Hand-over after the visit to the buyers of a motor-factor chain

They want a pocket hand tube bender that works like pliers, for mechanics and refrigeration fitters who bend short lines on the job. They would take 50,000 a year.

**Work**
- One tool takes tube of 1/8, 3/16 and 1/4 inch outside diameter (3.18, 4.76 and 6.35 mm), with nothing loose to lose in an engine bay.
- The tube is soft copper, copper-nickel, aluminium or thin steel. The hardest is steel with a 0.71 mm wall that yields at up to 300 MPa.
- Lines often have their flares and nuts on already, so nobody can thread them through from the end.
- Bends go up to 105 degrees in every size, whatever the length of the leg. The user must be able to read off 45 and 90 degrees, true within 3 degrees once the tube is released.
- The centre-line radius is 20 mm at most in every size, without kinks.

**Hand**
- The effort is 150 N at most, 80 mm from the pivot. Nothing may yield at that force.
- The tool stays open where it is left, because the other hand is holding the tube.

**Size and surroundings**
- Closed, it is at most 165 mm long and 32 mm thick. It weighs 150 g at most.
- It hangs on a 5 mm shop peg.
- It lives in damp vans and oily toolboxes and must not look rusty after a winter.

**Price**
- Works cost is 5 euros at most, packed.

The maker is a general hand-tool works. It has forging, presses, turning and milling, plastics moulding, pressure casting, heat treatment, plating and painting. Outside firms supply wire goods, springs, fasteners, rubber and packaging.

The designer's answer:

**What the hardest tube asks**

The 1/4 inch steel line sets the loads. Its plastic modulus is (6.35³ − 4.93³)/6 = 22.7 mm³, so at 300 MPa it bends at about 7 N m. At 80 mm that is 88 N on the grip. With friction I estimate 100 to 130 N. This leaves out work hardening, which raises the moment and the forces below, so the 150 N limit isn't shown to hold yet.

The bend radius can't go far below the 20 mm limit without straining the tube. I take 15.6 mm for the 1/4 inch tube, where its outer side stretches 3.18/15.6, about 20%.

**Getting a finished line into the tool**

The simplest bender has two handles on one pivot, a grooved mandrel on one and a pressing shoe on the other. To support the tube, the shoe must pass close to the mandrel, and I want 0.5 mm between their faces. A 6.35 mm tube can't enter that gap from the side, and the fitted nuts rule out threading. So the shoe handle gets its own pivot, joined to the mandrel's by a link with 36 mm between pivots. The shoe swings back, the tail goes behind a fixed post, the leg swings into its groove, and the shoe closes on it.

A grooved roller on the link would bend with less friction. But it needs a turned piece and another pin, while a shoe cast in one with its handle costs no extra piece. At 5 euros the shoe wins.

Interchangeable formers would be loose pieces, so I stack three grooves in one mandrel 23 mm high. The largest is lowest, with its centre 6.5 mm above the link, so the heaviest pull stays near the link. The centre-line radii are 15.6, 16.6 and 17.6 mm. They rise so that the outsides of all three tubes come within 0.1 mm of the post's one drafted face.

A second link on top would put the rivets in double shear. It would also close the way in for the tube and, at the same 6 mm, make the tool 35 mm thick against 32 allowed. I keep one link underneath and deal with the bending in the rivets.

**Keeping one-sided rivets straight**

The shoe bears on the tube about 16 mm beyond the bend: 7 N m / 16 mm = 440 N. The hand gives back about 100 N, so the link pulls with 340 N. At worst a handle bears at the top of its bore, up to 7.9 mm above the rivet's support. That makes 2.7 N m, or 79 MPa in a 7.02 mm shoulder (34 mm³).

The support is the harder part. A seat within the 6 mm bar could be 4.8 mm long at most above the tail's recess, and its edge pressure would be about 200 MPa, above the 160 MPa yield of die-cast aluminium. So a collar 4.5 mm high stands round each rivet, inside a socket under the handle. The seat becomes 6.7 mm long and the pressure falls to 90 MPa. The shoulder is 0.02 mm tight in it.

A lug under the shoe stops against the link's side, so the shoe's end can't dig into the tube. If friction ever calls for the full 150 N, the surplus 5 N m is a drag of about 265 N along the shoe's grooves, 17 mm from its rivet. Hand and drag both press on this lug, 14 mm from the rivet: (5 + 4.5) N m / 14 mm = 680 N on 21 mm², or 32 MPa. The shoe's rivet then sees roughly 510 N, which gives about 119 MPa in the shoulder and 135 MPa in the seat.

The post takes 7 N m / 17 mm, just under 420 N. For its plate the 3/16 inch steel tube is worse: only 210 N, but 12.4 mm above the plate's middle, so 2.6 N m. A bare plate 3 mm thick and 9.5 mm wide would reach 180 MPa. A rib 5.6 mm wide and 3.2 mm deep underneath, clear of the link's swing, brings that to about 70 MPa.

**Staying open, and seating in the right order**

The shoe must close on the tube before the link starts to move, so the mandrel's pivot has to be the stiffer. A plain riveted joint depends too much on the riveter. I set the head's height with the shoulder's length and put three disc springs in series under each head, all from the catalogue: DIN 2093 B 14 (0.5 mm thick) on the mandrel and C 14 (0.35 mm) on the shoe. They press with at least 190 and 90 N. With greased friction of 0.1 at radii of 8.5 and 3.6 mm, the pivots hold about 0.23 and 0.11 N m. The handles' weight makes less than 0.05 N m. Three in series also absorb the scatter of castings and coat. Screws and locknuts would be adjustable, but they can work loose.

**Castings, coat and assembly**

Both handles and the link are A380 aluminium, die cast. Milling three curved grooves would break the cost aim, while 50,000 a year carries the dies. Zinc casts as easily, but the castings weigh about 107 g in aluminium and would weigh about 260 g in zinc.

The handles part in the middle of their webs. The grips are T sections with a 3.2 mm rim for the palm and a 5 mm web. They are about 13 mm deep near the jaws, where 150 N gives about 50 MPa. Outside draft is mostly 1.5 degrees and cores have 3. The mandrel's grooves need two slides and the shoe's need one; the link needs none. Bores are reamed to 7.12 mm and link seats to 7.00 mm.

Blue powder coat keeps the damp off. It takes 0.06 to 0.1 mm per face, so the grooves are cast 0.4 mm wider than their tubes and keep at least 0.2 mm of play. Bores, seats and spring wells are masked.

The rivets are cold headed from C10C steel and zinc plated. They stand head down in a fixture. The greased springs go on, then both handles, then the link is pressed onto both shoulders, and the hollow tails are rolled over in its recesses. Everything comes from one side.

**Check against the brief**

- Three tube sizes, nothing loose: met. Side loading: met.
- 105 degrees: met by calculation for bare tube, but in one case by only a degree, so not yet shown there. Short legs and the two smaller sizes pass 120 after springback before the grips' tips meet. The 1/4 inch groove is level with the grips, so a long leg ends against the hanging loop. With a grip that ran straight on from its knee this would happen at about 104 degrees, or 102 after springback, and raising the groove would lengthen the rivets' lever. So the mandrel's grip leans out 5 degrees from the knee, which takes its end and the loop 8.5 mm outward. The leg then reaches about 108 degrees and springs back by 2 to about 106. That is close enough to need a trial with a flared steel line, and it costs the hand up to 8.5 mm of extra span. A flare or nut beside the loop stops the leg sooner: that angle has to be worked out, and the loop moved if it's under 105.
- 45 and 90 within 3 degrees: to be tested. The index allows 2 degrees of springback for every metal.
- Radius: met, 17.6 mm at most. Freedom from kinks: to be tested.
- Effort: 100 to 130 N estimated without hardening, to be reworked with the tube's flow stress and tested. No yield at 150 N: missed in the link's collars. The load's highest pressure in the castings is 135 MPa against 160, in the link's seat, but the press fit alone puts about 80 MPa there and 160 MPa of hoop tension in the collar, together past yield. The fit must be lighter; a thicker collar would only raise its pressure.
- Works like pliers: not at the start of a bend, where the grips are about 170 mm apart, too far for one hand. The buyer must say if both may press, or the grips must change.
- Stays open: met by calculation. The hold drops somewhat as the coat wears off the thrust faces.
- Length: met, 146 mm closed. Thickness: met, 29 mm. Mass: met, about 125 g.
- Peg: met, the slot is 6 by 14 mm.
- Rust: to be tested. The blackened springs rely on their grease.
- Cost: not costed; pieces, dies, work and packing must be priced against the 5 euros. The cast-in grooves and shoe, catalogue springs and one-sided riveting serve it.

Other trade-offs: the thick boss above the mandrel's socket may be porous and needs a filling check before release, the tube will wear the coat in the shoe's grooves, and a riveted tool can't be taken apart for repair.

design.py (build123d, millimetres) builds the pieces and their assembly, and ends with product, the parts list, where each made piece names the folder of its shop programs. Its other words: bodies: what moves as one, the first standing still; joins: how the copies of a body hold; joints: a tree, each at 0 in the pose drawn; holds_by: the pair that keeps a setting, or hand, or load; stops: copies that meet at the end of a range; cables: drawn only; order: each copy with the way it comes from, and how far; show: about six seconds of the product at work; stands: false if it is held, hung or bolted down; set: formed after fitting; yearly: how many are made in a year; spec: the ratings, loads, sizes and flows of such a product.

FILE: design.py
"""Plier-type hand bender for 1/8, 3/16 and 1/4 inch tube."""
from math import cos, radians, sin, tan

from build123d import *


# Castings. A handle's origin is its pivot, in the middle of its web, where the die parts.
DRAFT, CORE_DRAFT, MARK_DRAFT, EDGE = 1.5, 3, 20, 0.8
BOSS_R, BOSS_H, JAW_H = 10.5, 13, 23
HALF = BOSS_H / 2
TOP = JAW_H - HALF
BORE = 7.12  # reamed, 9/32 inch undersize

# Grooves for 1/4, 3/16 and 1/8 inch tube: outside diameter, height over the link, radius about the mandrel.
# The play has room for the powder coat. The radii bring the outside of each tube onto the post's drafted face
GROOVES = [(6.35, 6.5, 15.8), (4.76, 13.9, 16.8), (3.18, 19.6, 17.8)]
GROOVE_PLAY, LIP = 0.4, 0.5
CURL_AT = 7  # where tube enters the mandrel and leaves the shoe, the grooves curl away about an axis this far from the pivot
TICKS, TICK_L, TICK_W, TICK_DEPTH = (45, 90), 4.2, 1, 0.4

# Grips: a T section, the same below the web as above it
WEB_T, WEB_EDGE, RIM_T, GRIP_R = 5, 1.2, 3.2, 250
RIM_ROWS = [(HALF, 0), (5.8, 1), (5.3, 1.2), (4.9, 1.2), (4.5, 1.2), (4.3, 1.2), (4.1, 1.2)]  # half height, crown

# Mandrel handle. The bend starts near -y, and the tube's tail runs toward +x. Outlines are corners: x, y, radius.
TAIL_ANGLE = 4  # to +x; with SHOE_SPLAY it lets the bend reach 120 degrees before the grips meet
MANDREL_R, WALL_FOOT, WALL_TOP = 17.6, 10.5, 12
SECTOR_X, SECTOR_Y, SECTOR_ROUND = 3, 8.2, 3  # its two end faces, and the radius of the flanges' corner at the start
ARM_ANGLE, KNEE_X, KNEE_R, MANDREL_RIM_AT = 45, 25.6, 4.5, 4.25
MANDREL_HEADING = 85  # of the grip beyond the knee: it leans out, so that a long 1/4 inch leg clears the loop up to 108 degrees
KNEE_Y = KNEE_X * tan(radians(ARM_ANGLE)) - BOSS_R / cos(radians(ARM_ANGLE))
MANDREL_GRIP = (35, 13.5)  # straight length, angle of the arc
MANDREL_WEB = [(6.5, -6.5, 2), (24.9, 12.1, 2), (30.5, 75.8, 230), (27.9, 101.1, 1.6), (21.7, 99.7, 1.6), (22.6, 63.5, 200), (13.2, 28.1, 10), (-11, 5, 2)]
MANDREL_CORE = (7.9, 4, 10, 152, 262)  # radius, width, depth, angles
LOOP_R, LOOP_W, LOOP_L, LOOP_CURL = 3, 2.8, 8, 70
PLATE_X, PLATE_T, PLATE_EDGE = 26.5, 3, 1.4
POST_W, POST_OUT, POST_LEAN, POST_ROOT = 10, 27.8, 16, 2  # out: its back, from the axis
POST_IN = GROOVES[0][2] + (GROOVES[0][0] - GROOVE_PLAY) / 2  # its face, from the axis, level with the lowest groove
RIB_X, RIB_Y, RIB_W, RIB_H = 21.6, (-24, 7), 5.6, 3.2  # under the plate, it carries the post's moment to the arm

# Shoe handle. The grooves run along +y and face +x.
SHOE_FACE, SHOE_BACK, SHOE_LEAN, SHOE_END, NOSE_ANGLE = 17.9, 10.2, 6, 20.5, 30
RUN_OUT = 3  # the length over which its grooves curl away, so that no edge meets the tube
SHOE_LEAD = 3  # at its stop the shoe has turned this far past square to the link
INDEX_LAG = 1.1  # behind the point where the tube leaves the mandrel: it allows for the shoe's play and 2 degrees of springback
SHOE_SPLAY, SHOE_RIM_AT, POCKET_Y, POCKET_R = 12, 19, 10, 5
SHOE_GRIP = (5, -19.5)
SHOE_WEB = [(-11.1, 6, 2), (-23.3, 63.5, 230), (-17.5, 108, 1.6), (-11, 101, 5), (-11.8, 62, 200), (-2.8, 24, 15), (14.5, 20.5, 1.6), (14.5, 6, 2)]
SHOE_CORE = (9.4, 6, 10, 5, 25)
PANEL_SPAN, PANEL_IN, PANEL_W, PANEL_DEPTH = (0.16, 0.35, 0.54), 6.7, 4.2, 0.3
LUG_H = 5.6

# Link. Its origin is on the parting, at the foot of its sides, so the lug meets one plain face.
LINK_L, LINK_W, LINK_T = 36, 23, 6
COLLAR_D, COLLAR_H, SOCKET_D, SOCKET_H = 12, 4.5, 14, 5  # a collar round each rivet stands in a socket under the handle
SEAT_D, SEAT_H, SEAT_POINT = 7, 6.7, 118  # reamed, and ends in the drill's point
LINK_HOLE, RECESS_D, RECESS_H = 4.8, 9.5, 1.2
SEAT_Z = LINK_T + COLLAR_H - SEAT_H

# Rivets. The whole shoulder stands tight in the link's seat and carries the bending; the tail only holds it down.
SHOULDER_D, TAIL_D, HOLLOW_D, HOLLOW_H, CLINCH_D, CLINCH_H = 7.02, 4.5, 3, 0.5, 7, 1
HEAD_D, HEAD_H, HEAD_GAP = 13.2, 2.2, 1.3
HEAD_Z = LINK_T + BOSS_H + HEAD_GAP
SHOULDER_L = HEAD_Z - SEAT_Z

# Three greased disc springs in series on each rivet. The top one bears under the head with its bore. The lowest stands on its rim
# in a bare well of the boss and turns with it, so steel slips on steel.
# The mandrel's press with 190 to 230 N, the shoe's with 90 to 105 N, so the shoe seats before the link moves.
SPRING_D, SPRING_BORE, WELL_D = 14, 7.2, 14.6
STIFF, SOFT = (0.5, 0.9), (0.35, 0.8)  # thickness and free height of DIN 2093 B 14 and C 14
STACK, SQUEEZE = 3, 0.175  # each disc is squeezed so far even when the coat has worn off the thrust faces

# The link's angle from the start of the bend: as it stands, with the shoe against the plate, and with the grips' tips together.
# There tube is bent 126 degrees and springs back to 124. The 1/4 inch groove is level with the grips: in it a leg of 60 goes
# past 120 degrees, and a long one meets the loop at 108.
BENT, OPEN, SHUT = 90.5, -7.2, 124.35
SHOE_SWING = 210  # from the lug's stop until the grip's back meets the mandrel, with the link as it stands
SAMPLE_D, SAMPLE_TAIL, SAMPLE_LEG = 2.4, 44, 115  # the work: a thin rod in the top groove
SAMPLE_LAG = (2, 3.5)  # degrees by which its tail and leg swing out until they lie on post and shoe


def polar(r, angle):
    return Vector(r, 0).rotate(Axis.Z, angle)


def outline(corners):
    """A face from corners (x, y, radius)."""
    with BuildSketch() as sketch:
        with BuildLine():
            FilletPolyline([c[:2] for c in corners], radius=[c[2] for c in corners], close=True)
        make_face()
    return sketch.sketch


def disc(d):
    """A round face."""
    with BuildSketch() as sketch:
        Circle(d / 2)
    return sketch.sketch


def pad(face, z0, z1, edge=EDGE, lean=DRAFT):
    """A drafted block that narrows from z0 to z1, where its edge is rounded. The face is its size at z = 0."""
    with BuildPart() as block:
        extrude(face.moved(Pos(Z=z0)), z1 - z0, dir=(0, 0, 1))
        draft(block.faces().sort_by(Axis.Z)[1:-1], Plane.XY, lean if z1 > z0 else -lean)
        if edge:
            fillet(block.faces().sort_by(Axis.Z)[-1 if z1 > z0 else 0].edges(), edge)
    return block.part


def roots(part, z):
    """The inside corners where walls stand on the level z."""
    level = part.faces().filter_by(Plane.XY).filter_by_position(Axis.Z, z - 0.01, z + 0.01)
    beside_wall = lambda edge: any(part.solid().is_inside(edge @ 0.5 + polar(0.1, a) + (0, 0, 0.2)) for a in (0, 120, 240))
    return level.edges().filter_by(lambda edge: edge.length > 2 and beside_wall(edge))


def footing(wall, z, top, plan):
    """The foot of a wall, with its fillet onto the level z, as far as it lies within plan and under top."""
    with BuildPart() as foot:
        with Locations((0, 0, z - 0.5)):
            Box(80, 80, 1)
        add(wall)
        fillet(roots(foot.part, z), EDGE)
        add(pad(plan, z - 0.8, top, 0), mode=Mode.INTERSECT)
    return foot.part


def grip_line(start, heading, straight, angle):
    """The outside of a grip: straight, then an arc, to the left if the angle is positive."""
    with BuildLine() as line:
        first = PolarLine(start, straight, heading)
        JernArc(first @ 1, first % 1, GRIP_R, angle)
    return line.wire()


def rim_sections(line, side):
    """Upper halves of the crowned rim along a grip's line; side is 1 if the web lies to its left, else -1."""
    sections, lean = [], tan(radians(DRAFT))
    for k, (high, crown) in enumerate(RIM_ROWS):
        t = k / (len(RIM_ROWS) - 1)
        with BuildSketch(Plane(line @ t, x_dir=(line % t).rotate(Axis.Z, 90 * side), z_dir=line % t * side)) as section:
            with BuildLine():
                shoulder = (high * lean + crown, high)
                TangentArc((0, 0), shoulder, tangent=(lean, 1)) if crown else Line((0, 0), shoulder)
                Polyline(shoulder, (RIM_T - high * lean, high), (RIM_T, 0), (0, 0))
            make_face()
            fillet(section.vertices().group_by(Axis.Y)[-1], EDGE)
        sections.append(section.sketch.face())
    return sections


def grooved(corners, face_x, side):
    """The section of the mandrel (side 1) or shoe (side -1): corners (x, z, radius), with three U grooves in the face at face_x."""
    with BuildSketch(Plane.XZ) as section:
        add(outline(corners))
        for tube, height, radius in GROOVES:
            flank = polar((tube + GROOVE_PLAY) / 2, 90 + CORE_DRAFT)
            mouth = flank + polar(tube, CORE_DRAFT)
            with BuildLine(mode=Mode.PRIVATE) as groove:
                ThreePointArc(flank, (-flank.length, 0), (flank.X, -flank.Y))
                Polyline(flank, mouth, (mouth.X, -mouth.Y), (flank.X, -flank.Y))
            with Locations((radius if side > 0 else LINK_L - radius, height - HALF)):
                add(Face(groove.wire()), mode=Mode.SUBTRACT)
        fillet(section.vertices().filter_by_position(Axis.X, face_x - 0.01, face_x + 0.01).sort_by(Axis.Y)[1:-1], LIP)
    return section.sketch


def tick():
    """A mark sunk into the top of a jaw, from its face at x = 0 inward."""
    with BuildSketch() as mark:
        SlotOverall(2 * TICK_L, TICK_W)
    return pad(mark.sketch, 0, -TICK_DEPTH, 0, MARK_DRAFT).moved(Pos(Z=TOP))


def pockets(radius, width, depth, start, end):
    """What is cored out under a boss: the socket for the link's collar, and a curved pocket behind the grooves."""
    with BuildSketch() as pocket:
        SlotArc(Edge.make_circle(radius, start_angle=start, end_angle=end), width)
    return pad(disc(SOCKET_D), -HALF, SOCKET_H - HALF, EDGE, CORE_DRAFT) + pad(pocket.sketch, -HALF, depth - HALF, 0.6, CORE_DRAFT)


def well_z(spring):
    """The level of a handle on which its stack of disc springs stands."""
    return HALF + HEAD_GAP - STACK * (spring[1] - SQUEEZE)


def well(spring):
    """The room for that stack in the top of the boss."""
    return pad(disc(WELL_D), 0, well_z(spring) - HALF, 0, CORE_DRAFT).moved(Pos(Z=HALF))


def mandrel_head():
    """The plan of the boss, and of the rim as far as the knee."""
    knee = Vector(KNEE_X, KNEE_Y)
    along, inward = polar(1, MANDREL_HEADING), polar(1, MANDREL_HEADING + 90)
    inner_knee = knee + inward * RIM_T + along * (RIM_T * tan(radians((MANDREL_HEADING - ARM_ANGLE) / 2)))
    with BuildSketch() as head:
        with BuildLine():
            outer = FilletPolyline(polar(BOSS_R, ARM_ANGLE - 90), knee, knee + along * 8, radius=KNEE_R)
            inner = FilletPolyline(polar(BOSS_R - RIM_T, ARM_ANGLE - 90), inner_knee, knee + along * 8 + inward * RIM_T, radius=3)
            Line(outer @ 0, inner @ 0)
            Line(outer @ 1, inner @ 1)
        make_face()
        Circle(BOSS_R)
        fillet(head.vertices().sort_by_distance((BOSS_R, 0))[0], 3.5)
    return head.sketch


def mandrel_grip():
    """Boss, rim, web and hanging loop."""
    line = grip_line(Vector(KNEE_X, KNEE_Y) + polar(MANDREL_RIM_AT, MANDREL_HEADING), MANDREL_HEADING, *MANDREL_GRIP)
    along, inward = line % 1, (line % 1).rotate(Axis.Z, 90)
    eye = line @ 1 + inward * (RIM_T + LOOP_R + 0.1)
    with BuildSketch() as loop, Locations(eye + inward * 0.3 - along * LOOP_L / 2):
        SlotCenterToCenter(LOOP_L, 2 * (LOOP_R + LOOP_W), rotation=MANDREL_HEADING + MANDREL_GRIP[1])
    with BuildSketch() as slot, Locations(eye - along * LOOP_L / 2):
        SlotCenterToCenter(LOOP_L, 2 * LOOP_R, rotation=MANDREL_HEADING + MANDREL_GRIP[1])
    sections = rim_sections(line, 1)
    with BuildPart() as curl:  # the rim runs on round the loop's end
        revolve(sections[-1], Axis(eye, (0, 0, 1)), LOOP_CURL + 1)
        split(bisect_by=Plane(eye, z_dir=-(along.rotate(Axis.Z, LOOP_CURL) + (0, 0, 0.2))))
        fillet(curl.faces().sort_by(Axis.X)[0].edges().sort_by(Axis.Z)[1:], 0.6)
    with BuildPart() as grip:
        add(pad(mandrel_head(), 0, HALF))
        split(bisect_by=Plane(line @ 0, z_dir=-(line % 0)))
        loft(sections)
        add(curl.part)
        add([pad(web, 0, WEB_T / 2, WEB_EDGE) for web in (outline(MANDREL_WEB), loop.sketch)])
        fillet(roots(grip.part, WEB_T / 2), EDGE)
        add(pad(slot.sketch, HALF, 0, 0, CORE_DRAFT), mode=Mode.SUBTRACT)
        mirror(about=Plane.XY)
    return grip.part


def tube_stop():
    """The plate beside the mandrel, with the post that holds the tube's tail."""
    post_x, edge_y, floor = PLATE_X - POST_W, 0.3 - MANDREL_R, PLATE_T - HALF
    plan = outline([(-1, -8, 0), (-1, edge_y, 0), (post_x + 0.5, edge_y, 3), (post_x + 0.5, -POST_IN - 4, 0), (PLATE_X, -POST_IN - 4, 0),
                    (PLATE_X, KNEE_Y - 2, 12), (KNEE_X - 1, KNEE_Y + 2.5, 0), (4, -8, 0)])
    with BuildPart() as plate:
        add(pad(plan, -HALF, PLATE_T - HALF, 0))
        for end, radius in ((0, PLATE_EDGE), (-1, 0.5)):
            rim = plate.faces().sort_by(Axis.Z)[end].edges()
            fillet([rim.sort_by(Axis.X)[-1], rim.sort_by_distance((post_x / 2, edge_y - 1))[0]], radius)
    skirt = footing(pad(mandrel_head(), floor, 0, 0), floor, 0, offset(plan, -0.7, kind=Kind.INTERSECTION))  # here the arm's draft runs on down
    inside = lambda z: post_x * tan(radians(TAIL_ANGLE)) - (POST_IN + z * tan(radians(DRAFT))) / cos(radians(TAIL_ANGLE))
    outside = lambda z: z * tan(radians(POST_LEAN)) - POST_OUT
    with BuildSketch() as rib, Locations((RIB_X, sum(RIB_Y) / 2)):
        SlotOverall(RIB_Y[1] - RIB_Y[0], RIB_W, rotation=90)
    with BuildPart() as post:
        with BuildSketch(Plane.YZ.offset(post_x)):
            add(outline([(-10, -HALF, 0), (-10, floor, 0), (inside(floor), floor, POST_ROOT), (inside(TOP), TOP, 0), (outside(TOP), TOP, 0), (outside(-HALF), -HALF, 0)]))
        extrude(amount=POST_W / cos(radians(TAIL_ANGLE)), dir=polar(1, TAIL_ANGLE))
        draft(post.faces().filter_by(Axis.X), Plane.XY, DRAFT)
        fillet(post.edges() - post.faces().sort_by(Axis.Y)[-1].edges(), PLATE_EDGE)
        add(plate.part)
        add(skirt)
        add(pad(rib.sketch, 0, -RIB_H, EDGE, CORE_DRAFT).moved(Pos(Z=-HALF)))
        fillet(post.faces().filter_by(Plane.XY).sort_by(Axis.Z)[1].inner_wires().edges(), 0.6)
    return post.part


def sector_zone(reach):
    """The drafted quarter that bounds the mandrel's sector; reach is its depth at the start of the bend."""
    quarter = outline([(SECTOR_X, SECTOR_Y, 0), (-80, SECTOR_Y, 0), (-80, -reach - 15, 0), (SECTOR_X, -reach, SECTOR_ROUND)])
    with BuildPart() as zone:
        add(pad(quarter, -HALF, TOP, 0.7, CORE_DRAFT))
        split(bisect_by=Plane((0, SECTOR_Y), z_dir=(0, -1, tan(radians(CORE_DRAFT)))))
    return zone.part


def make_mandrel_handle():
    start = TAIL_ANGLE - 90
    wall = [(CURL_AT + 0.5, -HALF, 0), (MANDREL_R, -HALF, PLATE_EDGE), (MANDREL_R, TOP, EDGE), (CURL_AT + 0.5, TOP, 0)]
    bowl = [(0, HALF, 0), (WALL_FOOT, HALF, 3), (WALL_TOP, TOP, EDGE), (MANDREL_R, TOP, 0), (MANDREL_R, TOP + 1, 0), (0, TOP + 1, 0)]
    section = Rot(Z=start) * grooved(wall, MANDREL_R, 1)
    with BuildPart() as handle:
        revolve(section, -Axis.Z, 180)
        revolve(section, Axis(polar(CURL_AT, start), (0, 0, 1)), 90)
        revolve(Plane.XZ * outline(bowl), Axis.Z, mode=Mode.SUBTRACT)
        add(sector_zone(MANDREL_R + 0.7), mode=Mode.INTERSECT)
        add(mandrel_grip())
        add(tube_stop())
        add([pockets(*MANDREL_CORE), well(STIFF)], mode=Mode.SUBTRACT)
        with Locations([Rot(Z=start - angle) * Pos(MANDREL_R, 0) for angle in TICKS]):
            add(tick(), mode=Mode.SUBTRACT)
        Hole(BORE / 2)
    return handle.part


def on_nose(x):
    """A point of the shoe's slanted near end, which is tangent to the boss."""
    return x, x * tan(radians(NOSE_ANGLE)) - BOSS_R / cos(radians(NOSE_ANGLE))


def shoe_grip():
    """Boss, rim, web and the web's shallow panel."""
    flank, nose = polar(BOSS_R, 180 + SHOE_SPLAY), polar(BOSS_R, NOSE_ANGLE - 90)
    line = grip_line(flank + polar(SHOE_RIM_AT, 90 + SHOE_SPLAY), 90 + SHOE_SPLAY, *SHOE_GRIP)
    rim_out = line @ 0 + line % 0 * 3
    rim_in, in_shoe = rim_out + polar(RIM_T, SHOE_SPLAY), SHOE_BACK + 4
    with BuildSketch() as head:
        with BuildLine():
            RadiusArc(nose, flank, BOSS_R)
            Polyline(flank, rim_out, rim_in)
            FilletPolyline(rim_in, (rim_in.X + (rim_in.Y - POCKET_Y) * tan(radians(SHOE_SPLAY)), POCKET_Y), (in_shoe, POCKET_Y), radius=POCKET_R)
            Polyline((in_shoe, POCKET_Y), on_nose(in_shoe), nose)
        make_face()
    with BuildSketch() as panel:
        SlotArc(Edge.make_three_point_arc(*[line @ t + (line % t).rotate(Axis.Z, -90) * PANEL_IN for t in PANEL_SPAN]), PANEL_W)
    with BuildPart() as grip:
        add(pad(head.sketch, 0, HALF))
        split(bisect_by=Plane(line @ 0, z_dir=-(line % 0)))
        loft(rim_sections(line, -1))
        split(bisect_by=Plane(line @ 0.998, z_dir=-(line % 1 + (0, 0, 0.1))))
        fillet(grip.faces().sort_by(Axis.Y)[-1].edges().sort_by(Axis.Z)[1:], 0.6)
        add(pad(outline(SHOE_WEB), 0, WEB_T / 2, WEB_EDGE))
        fillet(roots(grip.part, WEB_T / 2), EDGE)
        mirror(about=Plane.XY)
        with Locations((0, 0, WEB_T / 2)):
            add(pad(panel.sketch, 0, -PANEL_DEPTH, 0, MARK_DRAFT), mode=Mode.SUBTRACT)
    return grip.part


def make_shoe_handle():
    plan = lambda r: outline([(*on_nose(SHOE_BACK), r), (*on_nose(25), r), (25, SHOE_END - 0.5, r), (SHOE_BACK, SHOE_END + 0.3, r)])
    with BuildPart() as block:
        extrude(plan(0), TOP, dir=(0, 0, 1))
        draft(block.faces().sort_by(Axis.X)[0], Plane.XY, SHOE_LEAN)
        draft([block.faces().sort_by(Axis.Y)[k] for k in (0, -1)], Plane.XY, DRAFT)
        fillet(block.edges() - block.faces().sort_by(Axis.Z)[0].edges(), 1)
        add(pad(plan(1), 0, -HALF))
    section = grooved([(CURL_AT + 0.5, -HALF, 0), (SHOE_FACE, -HALF, 0.6), (SHOE_FACE, TOP, EDGE), (CURL_AT + 0.5, TOP, 0)], SHOE_FACE, -1)
    strip = lambda y0, y1: outline([(SHOE_BACK - 2, y0, 0), (SHOE_BACK + 3, y0, 0), (SHOE_BACK + 3, y1, 0), (SHOE_BACK - 2, y1, 0)])
    on_web = footing(block.part, WEB_T / 2, HALF - 2, strip(POCKET_Y - 1, SHOE_END - 1))
    on_boss = footing(block.part, HALF, HALF + 2, strip(on_nose(SHOE_BACK + 5)[1], POCKET_Y - 1))
    link_edge = lambda x: (LINK_W / 2 - (HALF + LINK_T - EDGE) * tan(radians(DRAFT))) / cos(radians(SHOE_LEAD)) + x * tan(radians(SHOE_LEAD))
    lug_x, run_y = (SHOE_BACK, SHOE_FACE - 0.4), SHOE_END - RUN_OUT
    lug = outline([*[(x, link_edge(x), 1) for x in lug_x], *[(x, SHOE_END - 0.4, 1) for x in lug_x[::-1]]])
    with BuildPart() as handle:
        extrude(section, run_y, dir=(0, 1, 0))
        revolve(Pos(Y=run_y) * section, Axis((CURL_AT, run_y, 0), (0, 0, 1)), 90)
        revolve(section, -Axis.Z, 60)  # at the nose the grooves follow the pivot, so the shoe swings onto the tube without pinching it
        add(block.part, mode=Mode.INTERSECT)
        add(shoe_grip())
        add([on_web, mirror(on_web, Plane.XY, mode=Mode.PRIVATE), on_boss])
        add(pad(lug, EDGE - HALF, -HALF - LUG_H))
        add([pockets(*SHOE_CORE), well(SOFT)], mode=Mode.SUBTRACT)
        with Locations((SHOE_FACE, LINK_L * sin(radians(SHOE_LEAD)) - INDEX_LAG)):  # the index
            add(tick(), mode=Mode.SUBTRACT)
        Hole(BORE / 2)
    return handle.part


def make_link():
    top = LINK_T - EDGE
    with BuildSketch() as bar:
        SlotCenterToCenter(LINK_L, LINK_W)
    with BuildPart() as link:
        add([pad(bar.sketch, 0, top), pad(bar.sketch, 0, -EDGE, 0.7)])
        with Locations((0, 0, top)), GridLocations(LINK_L, 0, 2, 1):
            add(pad(disc(COLLAR_D), 0, COLLAR_H, 0.5))
        fillet([wire.edge() for wire in link.faces().filter_by(Plane.XY).sort_by(Axis.Z)[1].inner_wires()], EDGE)
        with Locations((0, 0, -EDGE)), GridLocations(LINK_L, 0, 2, 1):
            add(pad(disc(RECESS_D), 0, RECESS_H, 0.5, MARK_DRAFT), mode=Mode.SUBTRACT)
        with Locations((0, 0, SEAT_Z - EDGE)), GridLocations(LINK_L, 0, 2, 1):
            CounterSinkHole(LINK_HOLE / 2, SEAT_D / 2, counter_sink_angle=SEAT_POINT)
    return link.part


def make_rivet(tail=None):
    """A shoulder rivet, the shoulder's end at z = 0. With tail: as headed, before its hollow end is rolled over."""
    under, top = RECESS_H - SEAT_Z, SHOULDER_L + HEAD_H
    if tail:
        end = [(HOLLOW_D / 2, -tail, 0), (TAIL_D / 2, -tail, 0.3)]
    else:
        end = [(HOLLOW_D / 2, under - CLINCH_H, 0.7), (CLINCH_D / 2, under - CLINCH_H, 0.6), (CLINCH_D / 2, under, 0), (TAIL_D / 2, under, 0)]
    on_seat = lambda d, r: (d / 2, (d - SEAT_D) / 2 / tan(radians(SEAT_POINT / 2)), r)
    step = [on_seat(TAIL_D, 0.3), on_seat(SHOULDER_D - 0.3, 0), (SHOULDER_D / 2, 0.5, 0)]  # with a lead-in
    with BuildPart() as rivet:
        with BuildSketch(Plane.XZ):
            add(outline([(0, top, 0), (0, under + HOLLOW_H, 0), (HOLLOW_D / 2, under + HOLLOW_H, 0.5), *end, *step,
                         (SHOULDER_D / 2, SHOULDER_L, 0.2), (HEAD_D / 2, SHOULDER_L, 0.3), (HEAD_D / 2, top, 1.2)]))
        revolve(axis=Axis.Z)
    return rivet.part


def make_disc_spring(thickness, free):
    """At its free height: the edge of its bore lies on z = 0, and it opens upward."""
    bore, rim = SPRING_BORE / 2, SPRING_D / 2
    with BuildPart() as spring:
        with BuildSketch(Plane.XZ):
            Polygon((bore, 0), (rim, free - thickness), (rim, free), (bore, thickness), align=None)
        revolve(axis=Axis.Z)
    return spring.part


def on_link(x, y, z):
    """A place that swings with the link: the shoe's rivet is at x = -LINK_L, and the grips lie toward +y."""
    return Rot(Z=90 + TAIL_ANGLE - BENT) * Pos(x, y, z)


def stack(x, spring):
    """The places of the discs on the rivet at x, from the head down."""
    height = spring[1] - SQUEEZE
    return [on_link(x, 0, HEAD_Z - (k + 0.5) * height) * Rot(X=180 * (k + 1)) * Pos(Z=-spring[1] / 2) for k in range(STACK)]


if __name__ == "__main__":
    rivet, stiff, soft = make_rivet(), make_disc_spring(*STIFF), make_disc_spring(*SOFT)
    assembly = Compound(children=[
        Pos(Z=LINK_T + HALF) * make_mandrel_handle(),  # Mandrel handle-1
        on_link(-LINK_L, 0, LINK_T + HALF) * Rot(Z=-SHOE_LEAD) * make_shoe_handle(),  # Shoe handle-1
        on_link(-LINK_L / 2, 0, EDGE) * make_link(),  # Link-1
        *[on_link(x, 0, SEAT_Z) * rivet for x in (0, -LINK_L)],  # Rivet
        *[place * stiff for place in stack(0, STIFF)],  # Mandrel disc spring
        *[place * soft for place in stack(-LINK_L, SOFT)],  # Shoe disc spring
    ])

BLUE = "#1a3a82 paint"
DISC = {"material": "spring steel", "finish": "blackened steel", "flexible": True}
discs = lambda n: [f"Mandrel disc spring-{n}", f"Shoe disc spring-{n}"]
SAMPLE_Z, SAMPLE_R = LINK_T + GROOVES[-1][1], GROOVES[-1][2] - (GROOVES[-1][0] + GROOVE_PLAY - SAMPLE_D) / 2
TAIL, LEG = Rot(Z=TAIL_ANGLE - SAMPLE_LAG[0]), on_link(0, 0, 0) * Rot(Z=SAMPLE_LAG[1] - SHOE_LEAD)
product = {
    "name": "Hand tube bender pliers",
    "yearly": 50000,
    "pieces": {
        "Mandrel handle": {"folder": "mandrel_handle", "material": "aluminium A380", "finish": BLUE},
        "Shoe handle": {"folder": "shoe_handle", "material": "aluminium A380", "finish": BLUE},
        "Link": {"folder": "link", "material": "aluminium A380", "finish": BLUE},
        "Rivet": {"folder": "rivet", "material": "cold-heading steel C10C", "finish": "zinc steel", "set": True},
        "Mandrel disc spring": {"bought": "disc spring DIN 2093 B 14, 14 x 7.2 x 0.5, free height 0.9", **DISC},
        "Shoe disc spring": {"bought": "disc spring DIN 2093 C 14, 14 x 7.2 x 0.35, free height 0.8", **DISC},
    },
    "bodies": {"mandrel": ["Mandrel handle-1", "Mandrel disc spring-3"],
               "link": ["Link-1", "Rivet-1", "Rivet-2", *discs(1), *discs(2)],
               "shoe": ["Shoe handle-1", "Shoe disc spring-3"]},
    "joins": [["Rivet-1", "Link-1", "stake"], ["Rivet-2", "Link-1", "stake"]],
    "joints": [
        {"name": "bend", "type": "hinge", "on": "mandrel", "moves": "link", "at": [0, 0, LINK_T], "axis": [0, 0, -1],
         "range": [OPEN - BENT, SHUT - BENT], "holds_by": ["Mandrel disc spring-2", "Mandrel disc spring-3"]},
        {"name": "shoe", "type": "hinge", "on": "link", "moves": "shoe", "at": on_link(-LINK_L, 0, LINK_T).position, "axis": [0, 0, 1],
         "range": [0, SHOE_SWING], "holds_by": ["Shoe disc spring-2", "Shoe disc spring-3"]},
    ],
    "stops": [
        {"joint": "bend", "at": OPEN - BENT, "between": ["Shoe handle-1", "Mandrel handle-1"]},
        {"joint": "bend", "at": SHUT - BENT, "between": ["Shoe handle-1", "Mandrel handle-1"]},
        {"joint": "shoe", "at": 0, "between": ["Shoe handle-1", "Link-1"]},
        {"joint": "shoe", "at": SHOE_SWING, "between": ["Shoe handle-1", "Mandrel handle-1"]},
    ],
    "cables": [{"d": SAMPLE_D, "finish": "zinc steel", "through": [
        *[["mandrel", (TAIL * Pos(x, -SAMPLE_R, SAMPLE_Z)).position, (TAIL * Pos(X=-1)).position] for x in (SAMPLE_TAIL, 1)],
        *[["link", (LEG * Pos(-SAMPLE_R, y, SAMPLE_Z)).position, (LEG * Pos(Y=1)).position] for y in (1, SAMPLE_LEG)]]}],
    "order": [  # built upside down, with the rivets standing in a fixture; their tails are spun over last
        {"put": ["Rivet-1", "Rivet-2"]},
        *[{"put": discs(k + 1), "from": [0, 0, -1], "travel": 25} for k in range(STACK)],
        {"put": ["Mandrel handle-1"], "from": [0, 0, -1], "travel": 35},
        {"put": ["Shoe handle-1"], "from": [0, 0, -1], "travel": 35},
        {"put": ["Link-1"], "from": [0, 0, -1], "travel": 15},
    ],
    "show": [
        {"move": {"bend": 2 - BENT}, "seconds": 1.2},
        {"move": {"shoe": 80}, "seconds": 0.7},
        {"move": {"shoe": 0}, "seconds": 0.7},
        {"move": {"bend": SHUT - BENT - 1}, "seconds": 2.6},
        {"move": {"bend": 0}, "seconds": 0.8},
    ],
    "stands": False,
    "spec": {
        "size": [None, 143, 29],
        "grams": 125,
        "mates": [[handle, f"groove for {tube} tube"] for handle in ("Mandrel handle-1", "Shoe handle-1") for tube, *_ in GROOVES],
        # 1/4 inch steel tube bends at 7 N m: 150 N at most on the grips, 440 N on the shoe and 420 N on the post. A hand's full force is 200 N.
        "loads": [{"joint": "bend", "newtons": 150}, {"joint": "shoe", "newtons": 200},
                  {"on": "Mandrel handle-1", "newtons": 420, "way": polar(1, TAIL_ANGLE - 90),
                   "at": (Rot(Z=TAIL_ANGLE) * Pos(PLATE_X - POST_W + 1, -POST_IN, LINK_T + GROOVES[0][1])).position}],
    },
}
